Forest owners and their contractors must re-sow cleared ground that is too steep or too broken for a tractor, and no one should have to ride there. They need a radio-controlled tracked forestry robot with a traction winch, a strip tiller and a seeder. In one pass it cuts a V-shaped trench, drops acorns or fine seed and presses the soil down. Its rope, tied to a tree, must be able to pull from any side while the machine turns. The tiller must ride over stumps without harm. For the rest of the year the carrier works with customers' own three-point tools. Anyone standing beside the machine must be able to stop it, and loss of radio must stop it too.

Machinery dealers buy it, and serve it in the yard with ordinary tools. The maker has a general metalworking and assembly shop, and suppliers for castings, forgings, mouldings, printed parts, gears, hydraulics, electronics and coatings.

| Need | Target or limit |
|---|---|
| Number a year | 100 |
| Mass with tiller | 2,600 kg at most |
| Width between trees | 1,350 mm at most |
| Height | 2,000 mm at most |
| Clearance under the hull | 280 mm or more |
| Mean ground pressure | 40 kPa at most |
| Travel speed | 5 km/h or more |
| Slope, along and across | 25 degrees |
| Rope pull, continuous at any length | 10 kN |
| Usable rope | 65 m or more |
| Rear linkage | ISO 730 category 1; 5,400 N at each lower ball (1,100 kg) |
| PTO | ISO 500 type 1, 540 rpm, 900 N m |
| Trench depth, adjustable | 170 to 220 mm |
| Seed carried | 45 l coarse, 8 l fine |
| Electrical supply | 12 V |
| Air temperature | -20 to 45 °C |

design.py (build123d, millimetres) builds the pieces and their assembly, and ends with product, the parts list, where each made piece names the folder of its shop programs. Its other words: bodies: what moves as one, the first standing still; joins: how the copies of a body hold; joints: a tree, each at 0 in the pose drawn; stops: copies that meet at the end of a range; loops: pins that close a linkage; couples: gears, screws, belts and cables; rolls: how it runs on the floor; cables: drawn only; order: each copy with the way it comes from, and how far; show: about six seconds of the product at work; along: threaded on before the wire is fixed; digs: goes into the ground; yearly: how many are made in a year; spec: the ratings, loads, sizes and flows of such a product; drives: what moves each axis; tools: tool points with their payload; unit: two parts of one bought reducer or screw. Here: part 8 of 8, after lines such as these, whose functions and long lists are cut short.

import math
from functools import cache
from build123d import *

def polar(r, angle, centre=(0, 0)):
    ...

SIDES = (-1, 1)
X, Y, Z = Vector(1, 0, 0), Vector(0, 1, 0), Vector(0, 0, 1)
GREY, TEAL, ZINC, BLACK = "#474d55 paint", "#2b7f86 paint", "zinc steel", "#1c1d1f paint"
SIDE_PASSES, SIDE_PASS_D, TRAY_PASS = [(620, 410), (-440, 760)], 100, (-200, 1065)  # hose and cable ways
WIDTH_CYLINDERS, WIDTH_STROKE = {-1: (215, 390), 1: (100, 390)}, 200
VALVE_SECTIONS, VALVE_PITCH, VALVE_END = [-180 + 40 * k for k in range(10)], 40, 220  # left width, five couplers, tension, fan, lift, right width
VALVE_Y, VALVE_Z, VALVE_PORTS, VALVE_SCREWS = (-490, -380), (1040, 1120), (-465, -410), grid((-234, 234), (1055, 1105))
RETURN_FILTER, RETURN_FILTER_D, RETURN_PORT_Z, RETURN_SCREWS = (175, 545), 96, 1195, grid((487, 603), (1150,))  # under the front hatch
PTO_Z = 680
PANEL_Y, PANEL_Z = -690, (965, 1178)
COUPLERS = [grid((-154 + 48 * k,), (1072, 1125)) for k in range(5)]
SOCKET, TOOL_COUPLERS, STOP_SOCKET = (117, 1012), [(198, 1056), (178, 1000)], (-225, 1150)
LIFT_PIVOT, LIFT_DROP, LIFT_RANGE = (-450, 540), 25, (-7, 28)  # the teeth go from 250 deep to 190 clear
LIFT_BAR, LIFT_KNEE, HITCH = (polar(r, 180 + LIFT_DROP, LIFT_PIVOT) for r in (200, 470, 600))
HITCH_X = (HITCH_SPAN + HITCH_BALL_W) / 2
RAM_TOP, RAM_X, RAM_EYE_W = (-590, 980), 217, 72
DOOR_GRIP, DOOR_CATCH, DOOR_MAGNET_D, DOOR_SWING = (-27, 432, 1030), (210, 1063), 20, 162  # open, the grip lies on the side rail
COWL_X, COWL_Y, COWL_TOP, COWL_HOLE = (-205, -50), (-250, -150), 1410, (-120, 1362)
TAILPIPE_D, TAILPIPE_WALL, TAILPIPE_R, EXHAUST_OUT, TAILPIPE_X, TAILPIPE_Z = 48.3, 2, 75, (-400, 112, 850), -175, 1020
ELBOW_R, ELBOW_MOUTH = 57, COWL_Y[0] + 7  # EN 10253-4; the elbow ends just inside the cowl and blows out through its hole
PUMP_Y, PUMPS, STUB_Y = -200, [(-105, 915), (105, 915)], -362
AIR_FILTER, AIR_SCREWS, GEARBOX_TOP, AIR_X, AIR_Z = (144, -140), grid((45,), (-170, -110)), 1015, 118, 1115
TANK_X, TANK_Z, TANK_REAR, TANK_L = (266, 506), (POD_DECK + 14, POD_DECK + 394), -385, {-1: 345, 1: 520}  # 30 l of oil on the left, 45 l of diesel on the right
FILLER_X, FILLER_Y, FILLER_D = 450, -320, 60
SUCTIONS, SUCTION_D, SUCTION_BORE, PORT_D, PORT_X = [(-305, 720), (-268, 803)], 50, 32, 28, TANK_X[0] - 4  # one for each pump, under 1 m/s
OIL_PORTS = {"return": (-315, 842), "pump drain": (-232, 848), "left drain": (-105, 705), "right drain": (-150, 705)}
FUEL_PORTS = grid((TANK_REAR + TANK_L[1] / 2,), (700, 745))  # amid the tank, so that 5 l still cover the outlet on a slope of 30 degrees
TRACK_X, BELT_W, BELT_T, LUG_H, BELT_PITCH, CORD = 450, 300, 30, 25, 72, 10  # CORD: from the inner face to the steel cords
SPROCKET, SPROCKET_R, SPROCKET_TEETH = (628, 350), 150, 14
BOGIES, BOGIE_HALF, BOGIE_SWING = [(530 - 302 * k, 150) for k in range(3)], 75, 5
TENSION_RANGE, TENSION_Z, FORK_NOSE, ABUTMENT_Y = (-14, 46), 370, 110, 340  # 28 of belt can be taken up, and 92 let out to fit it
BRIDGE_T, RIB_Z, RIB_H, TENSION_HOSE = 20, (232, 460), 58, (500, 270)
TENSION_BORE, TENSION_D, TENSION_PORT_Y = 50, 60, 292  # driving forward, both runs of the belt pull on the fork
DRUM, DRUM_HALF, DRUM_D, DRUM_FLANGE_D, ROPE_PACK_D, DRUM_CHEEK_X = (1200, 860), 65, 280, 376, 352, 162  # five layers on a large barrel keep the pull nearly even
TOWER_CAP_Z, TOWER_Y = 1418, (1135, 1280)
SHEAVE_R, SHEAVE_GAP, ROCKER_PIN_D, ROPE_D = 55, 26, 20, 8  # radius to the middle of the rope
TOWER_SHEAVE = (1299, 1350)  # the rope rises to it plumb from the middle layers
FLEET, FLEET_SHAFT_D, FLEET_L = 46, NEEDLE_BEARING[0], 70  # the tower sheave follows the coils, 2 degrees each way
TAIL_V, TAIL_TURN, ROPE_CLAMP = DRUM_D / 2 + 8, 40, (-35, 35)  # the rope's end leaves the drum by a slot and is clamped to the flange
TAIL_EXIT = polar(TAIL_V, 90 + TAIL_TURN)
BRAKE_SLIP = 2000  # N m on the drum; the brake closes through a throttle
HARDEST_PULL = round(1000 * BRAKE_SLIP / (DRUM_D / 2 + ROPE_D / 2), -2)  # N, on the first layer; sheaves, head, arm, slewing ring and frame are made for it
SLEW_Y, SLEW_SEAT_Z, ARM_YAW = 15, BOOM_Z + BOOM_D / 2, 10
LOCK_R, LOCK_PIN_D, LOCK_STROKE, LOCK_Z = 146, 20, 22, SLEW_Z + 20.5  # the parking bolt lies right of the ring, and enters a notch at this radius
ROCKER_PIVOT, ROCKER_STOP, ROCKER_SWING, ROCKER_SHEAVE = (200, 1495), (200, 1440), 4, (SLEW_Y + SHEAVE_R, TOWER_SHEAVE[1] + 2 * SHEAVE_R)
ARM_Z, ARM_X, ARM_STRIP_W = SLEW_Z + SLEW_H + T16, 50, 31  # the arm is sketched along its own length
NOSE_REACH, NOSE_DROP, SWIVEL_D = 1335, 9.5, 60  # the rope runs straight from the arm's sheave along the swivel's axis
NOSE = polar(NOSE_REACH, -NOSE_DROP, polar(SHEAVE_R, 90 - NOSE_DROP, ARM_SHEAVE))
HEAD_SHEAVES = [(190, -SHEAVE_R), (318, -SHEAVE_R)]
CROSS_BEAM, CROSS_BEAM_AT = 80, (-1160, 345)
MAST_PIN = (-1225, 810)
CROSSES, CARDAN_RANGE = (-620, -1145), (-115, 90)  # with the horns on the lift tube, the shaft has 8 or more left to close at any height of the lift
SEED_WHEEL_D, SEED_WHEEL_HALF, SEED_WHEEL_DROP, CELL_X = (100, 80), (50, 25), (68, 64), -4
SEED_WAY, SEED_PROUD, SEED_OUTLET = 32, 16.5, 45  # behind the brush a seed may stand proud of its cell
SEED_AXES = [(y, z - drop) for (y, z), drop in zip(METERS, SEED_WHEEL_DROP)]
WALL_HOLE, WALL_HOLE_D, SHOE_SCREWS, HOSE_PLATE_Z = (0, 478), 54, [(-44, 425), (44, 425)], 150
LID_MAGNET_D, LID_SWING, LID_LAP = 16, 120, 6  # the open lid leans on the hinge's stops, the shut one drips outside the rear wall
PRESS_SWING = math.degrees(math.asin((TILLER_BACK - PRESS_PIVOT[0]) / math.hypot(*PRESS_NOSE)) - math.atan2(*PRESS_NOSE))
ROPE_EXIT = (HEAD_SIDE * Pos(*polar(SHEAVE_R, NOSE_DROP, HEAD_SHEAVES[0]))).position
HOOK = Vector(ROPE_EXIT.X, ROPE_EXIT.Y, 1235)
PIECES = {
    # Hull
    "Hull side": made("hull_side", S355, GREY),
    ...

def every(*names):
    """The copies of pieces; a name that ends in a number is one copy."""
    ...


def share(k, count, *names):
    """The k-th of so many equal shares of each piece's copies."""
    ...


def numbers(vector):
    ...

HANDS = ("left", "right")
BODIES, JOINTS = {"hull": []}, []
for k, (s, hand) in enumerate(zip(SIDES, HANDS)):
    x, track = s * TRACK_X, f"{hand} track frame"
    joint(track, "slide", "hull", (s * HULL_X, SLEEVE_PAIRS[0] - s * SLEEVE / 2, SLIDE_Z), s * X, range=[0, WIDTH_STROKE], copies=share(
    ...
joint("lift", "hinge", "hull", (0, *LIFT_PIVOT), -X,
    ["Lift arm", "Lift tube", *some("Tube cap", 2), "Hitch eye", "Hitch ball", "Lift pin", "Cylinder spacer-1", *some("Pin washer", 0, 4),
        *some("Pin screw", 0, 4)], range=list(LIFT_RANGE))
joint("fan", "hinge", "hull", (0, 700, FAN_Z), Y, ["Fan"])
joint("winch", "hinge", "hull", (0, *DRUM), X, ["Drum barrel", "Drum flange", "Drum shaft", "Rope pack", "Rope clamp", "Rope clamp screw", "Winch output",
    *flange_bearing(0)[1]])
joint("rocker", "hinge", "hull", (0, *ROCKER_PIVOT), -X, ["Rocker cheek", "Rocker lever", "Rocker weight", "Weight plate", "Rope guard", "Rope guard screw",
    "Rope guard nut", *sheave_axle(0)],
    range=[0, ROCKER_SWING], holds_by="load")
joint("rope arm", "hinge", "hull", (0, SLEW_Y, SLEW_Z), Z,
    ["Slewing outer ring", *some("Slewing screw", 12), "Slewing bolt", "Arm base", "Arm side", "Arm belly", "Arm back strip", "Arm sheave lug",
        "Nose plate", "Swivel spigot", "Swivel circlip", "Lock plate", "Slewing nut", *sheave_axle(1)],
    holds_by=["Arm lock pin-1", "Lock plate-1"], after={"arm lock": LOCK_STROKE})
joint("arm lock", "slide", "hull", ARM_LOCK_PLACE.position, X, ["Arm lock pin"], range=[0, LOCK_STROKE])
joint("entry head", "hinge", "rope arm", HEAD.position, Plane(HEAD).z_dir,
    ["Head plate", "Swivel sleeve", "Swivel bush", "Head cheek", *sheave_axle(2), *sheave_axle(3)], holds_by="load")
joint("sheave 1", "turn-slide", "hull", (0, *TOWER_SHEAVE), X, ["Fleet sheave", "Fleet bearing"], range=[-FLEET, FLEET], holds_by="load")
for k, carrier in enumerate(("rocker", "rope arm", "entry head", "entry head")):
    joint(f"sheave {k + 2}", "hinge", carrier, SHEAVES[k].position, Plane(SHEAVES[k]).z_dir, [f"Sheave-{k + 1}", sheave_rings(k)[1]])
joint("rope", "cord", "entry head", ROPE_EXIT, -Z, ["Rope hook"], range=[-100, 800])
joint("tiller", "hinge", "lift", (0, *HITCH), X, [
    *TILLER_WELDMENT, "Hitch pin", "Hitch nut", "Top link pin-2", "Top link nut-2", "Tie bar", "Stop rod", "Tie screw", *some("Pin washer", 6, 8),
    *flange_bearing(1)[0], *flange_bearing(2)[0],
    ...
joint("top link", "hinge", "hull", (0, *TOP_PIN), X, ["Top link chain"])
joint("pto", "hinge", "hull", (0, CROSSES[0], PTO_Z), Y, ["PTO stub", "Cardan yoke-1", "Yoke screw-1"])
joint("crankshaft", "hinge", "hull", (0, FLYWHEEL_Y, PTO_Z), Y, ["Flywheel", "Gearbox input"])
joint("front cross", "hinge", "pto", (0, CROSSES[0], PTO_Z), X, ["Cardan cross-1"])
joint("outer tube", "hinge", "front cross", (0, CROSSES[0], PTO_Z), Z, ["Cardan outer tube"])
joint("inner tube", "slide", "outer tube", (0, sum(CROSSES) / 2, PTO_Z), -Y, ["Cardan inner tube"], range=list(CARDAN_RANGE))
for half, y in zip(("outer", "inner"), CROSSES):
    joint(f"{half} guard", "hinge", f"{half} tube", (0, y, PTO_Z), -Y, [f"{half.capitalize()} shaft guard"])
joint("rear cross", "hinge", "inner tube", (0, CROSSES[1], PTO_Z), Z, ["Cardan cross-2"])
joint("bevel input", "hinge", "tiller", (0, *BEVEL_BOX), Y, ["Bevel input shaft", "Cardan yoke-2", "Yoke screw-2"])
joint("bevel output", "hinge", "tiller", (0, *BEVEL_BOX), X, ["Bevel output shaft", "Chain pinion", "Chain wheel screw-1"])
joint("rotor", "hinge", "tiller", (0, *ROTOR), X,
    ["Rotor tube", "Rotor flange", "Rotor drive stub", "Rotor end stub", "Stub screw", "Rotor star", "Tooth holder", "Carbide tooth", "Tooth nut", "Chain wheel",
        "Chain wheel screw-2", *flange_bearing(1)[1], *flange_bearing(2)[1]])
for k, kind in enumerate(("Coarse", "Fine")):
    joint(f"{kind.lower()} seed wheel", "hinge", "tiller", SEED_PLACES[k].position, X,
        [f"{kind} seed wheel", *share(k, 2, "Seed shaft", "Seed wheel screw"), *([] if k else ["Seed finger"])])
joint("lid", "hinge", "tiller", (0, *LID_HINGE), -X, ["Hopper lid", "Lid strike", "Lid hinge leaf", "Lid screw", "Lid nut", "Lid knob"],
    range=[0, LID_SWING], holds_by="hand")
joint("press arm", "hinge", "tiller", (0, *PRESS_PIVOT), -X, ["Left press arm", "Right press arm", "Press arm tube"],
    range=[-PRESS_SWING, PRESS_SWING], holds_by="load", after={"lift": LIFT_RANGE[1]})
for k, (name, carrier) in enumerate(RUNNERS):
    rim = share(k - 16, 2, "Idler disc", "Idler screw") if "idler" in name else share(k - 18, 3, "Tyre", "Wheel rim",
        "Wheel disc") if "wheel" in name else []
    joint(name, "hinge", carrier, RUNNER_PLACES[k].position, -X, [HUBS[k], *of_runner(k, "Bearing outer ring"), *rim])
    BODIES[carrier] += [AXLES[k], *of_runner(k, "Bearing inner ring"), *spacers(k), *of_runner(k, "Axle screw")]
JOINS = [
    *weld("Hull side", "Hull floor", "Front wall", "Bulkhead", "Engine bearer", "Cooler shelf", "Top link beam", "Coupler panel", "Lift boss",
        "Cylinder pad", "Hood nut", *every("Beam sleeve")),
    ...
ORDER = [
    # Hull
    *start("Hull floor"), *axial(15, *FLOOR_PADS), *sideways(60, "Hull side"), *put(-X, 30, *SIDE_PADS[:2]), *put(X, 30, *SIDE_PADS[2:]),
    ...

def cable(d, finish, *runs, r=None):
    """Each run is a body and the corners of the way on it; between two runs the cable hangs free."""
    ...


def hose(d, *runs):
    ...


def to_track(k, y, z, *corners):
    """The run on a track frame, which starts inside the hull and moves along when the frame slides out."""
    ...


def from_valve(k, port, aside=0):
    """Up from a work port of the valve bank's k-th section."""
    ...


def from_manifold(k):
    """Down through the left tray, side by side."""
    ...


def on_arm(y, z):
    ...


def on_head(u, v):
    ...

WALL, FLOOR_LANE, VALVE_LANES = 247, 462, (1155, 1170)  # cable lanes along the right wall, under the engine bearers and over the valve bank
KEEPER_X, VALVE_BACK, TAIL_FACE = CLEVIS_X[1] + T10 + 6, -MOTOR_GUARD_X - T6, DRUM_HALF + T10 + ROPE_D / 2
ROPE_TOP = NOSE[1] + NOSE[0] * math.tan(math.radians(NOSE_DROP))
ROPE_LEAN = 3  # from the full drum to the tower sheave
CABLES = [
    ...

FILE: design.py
    *[cable(SEED_WAY + 12, "#c8c9c4 plastic", ("tiller", (CELL_X, y, z - d / 2 - SEED_OUTLET), (CELL_X, y, HOSE_PLATE_Z - 25)))
        for (y, z), d in zip(SEED_AXES, SEED_WHEEL_D)],
    # Travel circuits
    *[hose(20, ("hull", (-x, -235, 859), (-x, -235, 700), (-lane, -100, 596), (-lane, y, 596), (-90, y, 596)), to_track(0, y, 397, (300, y, 397)))
        for x, lane, y in ((138, 216, 598), (160, 238, 642))],
    *[hose(20, ("hull", (-120, v, 859), (-120, v, 540), (lane, v, 540), (lane, -100, 596), (lane, y, 596), (90, y, 596)),
        to_track(1, y, 397, (300, y, 397))) for v, lane, y in ((-375, 216, 598), (-400, 238, 642))],
    hose(10, ("hull", (-PORT_X, *OIL_PORTS["left drain"]), (-224, *OIL_PORTS["left drain"]), (-224, -105, 618), (-240, 100, 618), (-240, 620, 618),
        (-90, 620, 618)), to_track(0, 620, 410, (300, 620, 410))),
    hose(10, ("hull", (-PORT_X, *OIL_PORTS["right drain"]), (-195, *OIL_PORTS["right drain"]), (-195, -150, 545), (190, -150, 545), (226, -150, 618),
        (226, 620, 618), (90, 620, 618)), to_track(1, 620, 410, (300, 620, 410))),
    # Brake release and speed shift lines of the travel drives
    *[hose(8, ("hull", (x, -435, 829), (x, -435, low), (lane, -435, low), (lane, -40, 636), (lane, y, 636), (SIDES[k] * 90, y, 636)),
        to_track(k, y, 381, (300, y, 381)))
      for k, x, low, lane, y in ((0, -126, 596, -203, 607), (0, -112, 584, -213, 633), (1, -84, 596, 213, 607), (1, -98, 584, 224, 633))],
    # Tool circuit: pump to winch valve, valve to motor, and the tool couplers
    *[hose(19, ("hull", (70 + u, -240, 971), (70 + u, -240, 1215), (-125 + u, 300, 1215), (-125 + u, 700, 1140), (-125 + u, 1085 + u, 1140),
        (-396 - u, 1085 + u, 1122), (-396 - u, 950 + 2 * u, 1060), (-396 - u, 950 + 2 * u, 945), (VALVE_BACK, 950 + 2 * u, 945))) for u in (-11, 11)],
    *[hose(19, ("hull", (VALVE_BACK, 950, z), (-400, 950, z), (-400, 1149, z))) for z in (840, 880)],
    *[hose(16, ("hull", (x, -380, 971), (x, -380, 1025), (x, -590, 1025), (end[0], -650, end[1]), (end[0], PANEL_Y + 16, end[1])))
        for x, end in zip((160, 138), TOOL_COUPLERS)],
    # Pilot oil to the winch valve; the motor's case drain; the valve's brake line and its drain into that case
    hose(8, ("hull", (33, -240, 960), (33, -240, 1204), (-150, 300, 1192), (-138, 700, 1158), (-138, 1062, 1158), (-200, 1070, 1150),
        (-428, 1072, 1140), (-428, 950, 1090), (-428, 950, 912), (VALVE_BACK, 950, 912))),
    hose(8, ("hull", (45, -262, 971), (45, -262, 1192), (-112, 300, 1192), (-112, 700, 1158), (-112, 1060, 1158), (-200, 1085, 1145),
        (-425, 1085, 1140), (-425, 1200, 1010), (-425, 1200, 915))),
    *[hose(d, ("hull", (-497, 1010, z), (-497, y, z), (-440, y, z))) for d, y, z in ((10, 1162, 884), (8, 1176, 900))],
    # On-board circuit
    hose(16, ("hull", (82, -455, 963), (82, -455, VALVE_Z[0]))),
    *[hose(10, ("hull", *from_valve(k + 1, j), (VALVE_SECTIONS[k + 1], -565, VALVE_LANES[j]), (x, PANEL_Y + 55, z), (x, PANEL_Y + 16, z)))
        for k, pair in enumerate(COUPLERS) for j, (x, z) in enumerate(pair)],
    *[hose(10, ("hull", *from_valve(8, j, 6 * s), (VALVE_SECTIONS[8] + 6 * s, y, VALVE_LANES[j]), (100 + 14 * s, y, 1090),
        *([(-100, y, 1090)] if s < 0 else []), (s * 100, y, 1000)), (f"{hand} lift barrel", (s * 148, -598, z), (s * 155, -598, z)))
        for s, hand in zip(SIDES, HANDS) for j, (y, z) in enumerate(((-542, 870), (-556, 852)))],
    *[hose(10, ("hull", *from_valve(0 if s < 0 else 9, j), (s * x, down, VALVE_LANES[j]), (s * x, down, FLOOR_LANE), (s * x, y - 120, FLOOR_LANE),
        (s * port, y, FLOOR_LANE), (s * port, y, 420)))
        for s, (y, _) in WIDTH_CYLINDERS.items() for j, (x, down, port) in enumerate(((232, -390, 185), (215, -350, 215)))],
    *[hose(12, ("hull", *from_valve(7, j), (x, -280, 1245), (x, 665, 1245), (x, 665, 902))) for j, x in enumerate((-12, 12))],
    hose(10, ("hull", *from_manifold(2), (-236, -219, TRAY_PASS[1]), (-236, -219, 1130), (-200, -350, 1185), (0, -350, 1185), *from_valve(6, 1)[::-1])),

    *[hose(10, ("hull", *from_manifold(k), (-245, -195 - 12 * k, TRAY_PASS[1]), (-245, -195 - 12 * k, 665 - 15 * k), *ahead),
           to_track(k, 620, 442, (305, 620, 442), (305, TENSION_HOSE[0], 442), (305, *TENSION_HOSE), (385, *TENSION_HOSE), (385, 380, TENSION_HOSE[1]),
               (TRACK_X, TENSION_PORT_Y, TENSION_HOSE[1]), (TRACK_X, TENSION_PORT_Y, TENSION_Z - TENSION_D / 2)))
      for k, ahead in enumerate(([(-245, 620, 665), (-90, 620, 640)], [(-245, 672, 650), (230, 672, 640), (230, 600, 640), (90, 600, 640)]))],
    # Oil, fuel, water, air and exhaust; the valve bank's return passes its filter and the cooler, and the motors' and pumps' cases drain to the tank
    hose(16, ("hull", (VALVE_END - 10, -395, VALVE_Z[1]), (VALVE_END - 10, -395, 1195), (45, -290, 1245), (45, 300, 1245),
        (RETURN_FILTER[0], 420, RETURN_PORT_Z), (RETURN_FILTER[0], RETURN_FILTER[1] - RETURN_FILTER_D / 2, RETURN_PORT_Z))),
    hose(16, ("hull", (RETURN_FILTER[0], RETURN_FILTER[1] + RETURN_FILTER_D / 2, RETURN_PORT_Z), (RETURN_FILTER[0], 660, RETURN_PORT_Z), (45, 810, 1215),
        (45, 810, 1128))),
    hose(16, ("hull", (-45, 810, 1128), (-45, 810, 1245), (-30, -315, 1245), (-209, -315, 1200), (-209, *OIL_PORTS["return"]),
        (-PORT_X, *OIL_PORTS["return"]))),
    hose(10, ("hull", (27, -330, 900), (-33, -330, 900))),
    hose(10, ("hull", (-177, -238, 885), (-205, -238, 885), (-235, *OIL_PORTS["pump drain"]), (-PORT_X, *OIL_PORTS["pump drain"]))),
    hose(34, ("hull", (-PORT_X, *SUCTIONS[0]), (-145, *SUCTIONS[0]), (-145, SUCTIONS[0][0], 859))),
    hose(42, ("hull", (-PORT_X, *SUCTIONS[1]), (PUMPS[1][0] - 78, *SUCTIONS[1]))),
    *[hose(10, ("hull", (PORT_X, y, z), (222, y, z), (222, 70, z), (130, 70, z))) for y, z in FUEL_PORTS],
    hose(28, ("hull", (80, 530, 1000), (80, 575, 1000), (190, 715, 1090), (190, 760, 1090))),
    hose(28, ("hull", (-100, 540, 620), (-100, 580, 620), (-195, 720, 650), (-195, 760, 650))),
    hose(50, ("hull", (AIR_X, -45, AIR_Z), (AIR_X, 120, AIR_Z))),
    cable(50, "stainless steel", ("hull", (-215, 300, 790), (-275, 300, 790))),
    # Keeper chains of the hitch pins
    *[cable(5, ZINC, ("tiller", (s * KEEPER_X, HITCH[0], HITCH[1] - 16), (s * KEEPER_X, HITCH[0] - 10, 150), (s * KEEPER_X, CROSS_BEAM_AT[0], 150),
        (s * KEEPER_X, CROSS_BEAM_AT[0], CROSS_BEAM_AT[1] - CROSS_BEAM / 2)), r=50) for s in SIDES],
    # Chains that keep the cardan shaft's guard from turning
    cable(4, ZINC, ("outer guard", (0, -800, PTO_Z + 42), (0, -800, PTO_Z + 62)), ("hull", (28, -750, 860), (28, -750, 890))),
    cable(4, ZINC, ("inner guard", (0, -1030, PTO_Z - 39), (0, -1030, PTO_Z - 70)), ("tiller", (40, -1140, 430), (40, -1140, 385))),
    # The rope's end, through the flange and under its clamp
    cable(ROPE_D, "steel", ("winch", *[(x, DRUM[0] + u, DRUM[1] + v) for x, (u, v) in ((DRUM_HALF - 1, polar(-35, TAIL_TURN, TAIL_EXIT)),
        (TAIL_FACE, TAIL_EXIT), (TAIL_FACE, (-TAIL_V * math.tan(math.radians(TAIL_TURN / 2)), TAIL_V)), (TAIL_FACE, (ROPE_CLAMP[1] + 10, TAIL_V)))])),
    # The rope: from the drum over five sheaves and through the slewing ring
    cable(ROPE_D, "steel", ("hull", (0, *polar(ROPE_PACK_D / 2 + ROPE_D / 2, ROPE_LEAN, DRUM)),
        (0, TOWER_SHEAVE[0] + SHEAVE_R * math.tan(math.radians(45 - ROPE_LEAN / 2)), TOWER_SHEAVE[1] + SHEAVE_R), (0, TOWER_Y[0], TOWER_SHEAVE[1] + SHEAVE_R)),
          ("rocker", (0, 260, ROCKER_SHEAVE[1] - SHEAVE_R), (0, SLEW_Y, ROCKER_SHEAVE[1] - SHEAVE_R), (0, SLEW_Y, 1540)),
          ("rope arm", on_arm(0, ARM_Z), on_arm(0, ROPE_TOP), on_arm(*polar(60, -NOSE_DROP, NOSE))),
          ("entry head", on_head(100, 0), (ROPE_EXIT + Z * SHEAVE_R * math.tan(math.radians(45 - NOSE_DROP / 2))), ROPE_EXIT),
          ("rope", HOOK + Z * 20, HOOK), r=SHEAVE_R),
]

RUN = 1200
product = {
    "name": "Radio-controlled tracked forestry robot with traction winch, strip tiller and seeder",
    "yearly": 100,
    "pieces": PIECES,
    "bodies": BODIES,
    "joins": JOINS,
    "joints": JOINTS,
    "stops": [
        *[{"joint": f"{hand} track frame", "at": at, "between": share(k, 2, "Width cylinder rod", "Width cylinder barrel")}
            for k, hand in enumerate(HANDS) for at in (0, WIDTH_STROKE)],
        *[{"joint": f"{hand} fork", "at": at, "between": share(k, 2, "Tension cylinder rod", "Tension cylinder barrel")}
            for k, hand in enumerate(HANDS) for at in TENSION_RANGE],
        *[{"joint": f"{hand} bogie {b + 1}", "at": s * BOGIE_SWING,
            "between": [share(3 * k + b, 6, name)[0] for name in ("Bogie plate", "Bogie stop")]} for k, hand in enumerate(HANDS)
            for b in range(3) for s in SIDES],
        *[{"joint": "sheave 1.slide", "at": s * FLEET, "between": ["Fleet sheave-1", f"Tower lug-{k + 1}"]} for k, s in enumerate(SIDES)],
        *[{"joint": "arm lock", "at": at, "between": ["Arm lock pin-1", "Arm lock body-1"]} for at in (0, LOCK_STROKE)],
        *[{"joint": "rocker", "at": at, "between": ["Rocker cheek-1", "Rocker pin-1"]} for at in (0, ROCKER_SWING)],
        *[{"joint": "press arm", "at": s * PRESS_SWING, "between": ["Left press arm-1", "Rear wall-1"]} for s in SIDES],
        {"joint": "lid", "at": 0, "between": ["Lid strike-1", "Lid magnet-1"]},
        {"joint": "lid", "at": LID_SWING, "between": ["Hopper lid-1", "Lid hinge pin-1"]},
        *[{"joint": f"{hand} door", "at": DOOR_SWING, "between": share(k, 2, "Door grip", "Side rail")} for k, hand in enumerate(HANDS)],
        *[{"joint": f"{hand} door", "at": 0, "between": share(k, 2, "Pod door", "Door magnet")} for k, hand in enumerate(HANDS)]],
    "loops": [
        *[{"between": [f"{hand} lift rod", "lift"], "at": [s * RAM_X, *LIFT_BAR], "axis": [1, 0, 0]} for s, hand in zip(SIDES, HANDS)],
        {"between": ["top link", "tiller"], "at": [0, *MAST_PIN], "axis": [1, 0, 0]},
        *[{"between": ["rear cross", "bevel input"], "type": "ball", "at": [s * 45, CROSSES[1], PTO_Z]} for s in SIDES]],
    "couples": [
        *[{"follows": f"{hand} idler", "drive": f"{hand} sprocket", "between": [f"Idler disc-{2 * k + 1}", f"Sprocket-{k + 1}"],
            "belt": f"Rubber track-{k + 1}"} for k, hand in enumerate(HANDS)],
        {"follows": "crankshaft", "drive": "pto", "ratio": 3.9, "between": ["Gearbox input-1", "PTO stub-1"], "unit": True},
        {"follows": "bevel output", "drive": "bevel input", "ratio": -1, "between": ["Bevel output shaft-1", "Bevel input shaft-1"], "unit": True},
        {"follows": "rotor", "drive": "bevel output", "between": ["Chain wheel-1", "Chain pinion-1"], "belt": "Roller chain-1"},
        {"follows": "rope", "drive": "winch", "ratio": math.radians(ROPE_PACK_D - ROPE_D) / 2, "drum": "Rope pack-1"}],
    "rolls": {"along": [0, 1, 0], "wheels": [["left gauge wheel", "Tyre-1"], ["right gauge wheel", "Tyre-2"], ["press wheel", "Tyre-3"]]},
    "drives": [
        *[{"joint": f"{hand} sprocket", "by": share(k, 2, "Travel motor", "Travel hub"), "rated": 2100, "peak": 2500, "speed": 600, "brake": True}
            for k, hand in enumerate(HANDS)],
        *[{"joint": f"{hand} track frame", "by": share(k, 2, "Width cylinder barrel", "Width cylinder rod"), "rated": 25000, "peak": 25000,
            "speed": 40, "brake": True} for k, hand in enumerate(HANDS)],
        *[{"joint": f"{hand} fork", "by": share(k, 2, "Tension cylinder barrel", "Tension cylinder rod"), "rated": 29000, "peak": 39000, "speed": 20,
            "brake": True} for k, hand in enumerate(HANDS)],
        {"joint": "lift", "by": ["Lift cylinder barrel-1", "Lift cylinder rod-1"], "rated": 9500, "peak": 10200, "speed": 20, "brake": True},
        {"joint": "pto", "by": ["Engine-1", "Flywheel-1"], "rated": 950, "peak": 1000, "speed": 540 * 6},
        {"joint": "winch", "by": ["Winch motor-1", "Winch output-1"], "rated": 1950, "peak": 1950, "speed": 700, "brake": True},
        {"joint": "fan", "by": ["Cooler-1", "Fan-1"], "rated": 10, "peak": 12, "speed": 2800 * 6},
        *[{"joint": f"{kind} seed wheel", "by": share(k, 2, "Seed gearmotor", "Seed shaft"), "rated": 6, "peak": 12, "speed": 360}
            for k, kind in enumerate(("coarse", "fine"))]],
    "tools": [{"on": "Hitch ball-1", "at": [-HITCH_X, *HITCH], "payload_kg": 1100}],
    "digs": every("Rotor star", "Tooth holder", "Carbide tooth", "Tooth nut", "Covering shoe"),
    "cables": CABLES,
    "order": ORDER,
    "show": [
        {"move": {"lift": LIFT_RANGE[1], "press arm": -PRESS_SWING, "arm lock": LOCK_STROKE}, "seconds": 1},
        {"move": {"left track frame": WIDTH_STROKE, "right track frame": WIDTH_STROKE, "rope arm": -40, "winch": 180}, "seconds": 1.2},
        {"move": {"lift": 0, "press arm": 0, "fan": 720}, "seconds": 1},
        {"light": True, "move": {"roll": RUN, **{f"{hand} sprocket": math.degrees(RUN / (SPROCKET_R + CORD)) for hand in HANDS},
            **dict.fromkeys(("pto", "outer guard", "inner guard"), 1800), "fan": 3600, "coarse seed wheel": 720, "fine seed wheel": 360, "winch": 0,
            "rope arm": 0}, "seconds": 3, "steady": True}],
    "spec": {"grams": 2055000, "volts": 12, "use": "vehicle, outdoor", "celsius": [-20, 45], "loads": [
        *[{"on": f"Hitch ball-{k + 1}", "newtons": 5400, "way": [0, 0, -1], "at": [s * HITCH_X, *HITCH]} for k, s in enumerate(SIDES)],
        *[{"on": "Sheave pin-4", "newtons": HARDEST_PULL, "way": numbers(on_arm(*polar(1, rise)) - on_arm(0, 0)),
            "at": numbers(on_head(*polar(SHEAVE_R, rise + NOSE_DROP - 90, HEAD_SHEAVES[1])))} for rise in (0, 15, -30)],
        {"joint": "winch", "newton_metres": BRAKE_SLIP}, {"joint": "pto", "newton_metres": 900}], "flows": [
        {"of": "exhaust gas", "bar": 0.1, "in": numbers(Vector(EXHAUST_OUT) + Z * 10),
            "out": [COWL_HOLE[0], ELBOW_MOUTH + 10, COWL_HOLE[1]], "bore": 40},
        {"of": "diesel", "bar": 0.05, "in": [FILLER_X, FILLER_Y, TANK_Z[1] + 20], "out": [TANK_X[0], *FUEL_PORTS[0]], "bore": 8},
        {"of": "oil", "bar": 0.05, "in": [-FILLER_X, FILLER_Y, TANK_Z[1] + 20], "out": [-TANK_X[0], *SUCTIONS[1]], "bore": 30}]},
}
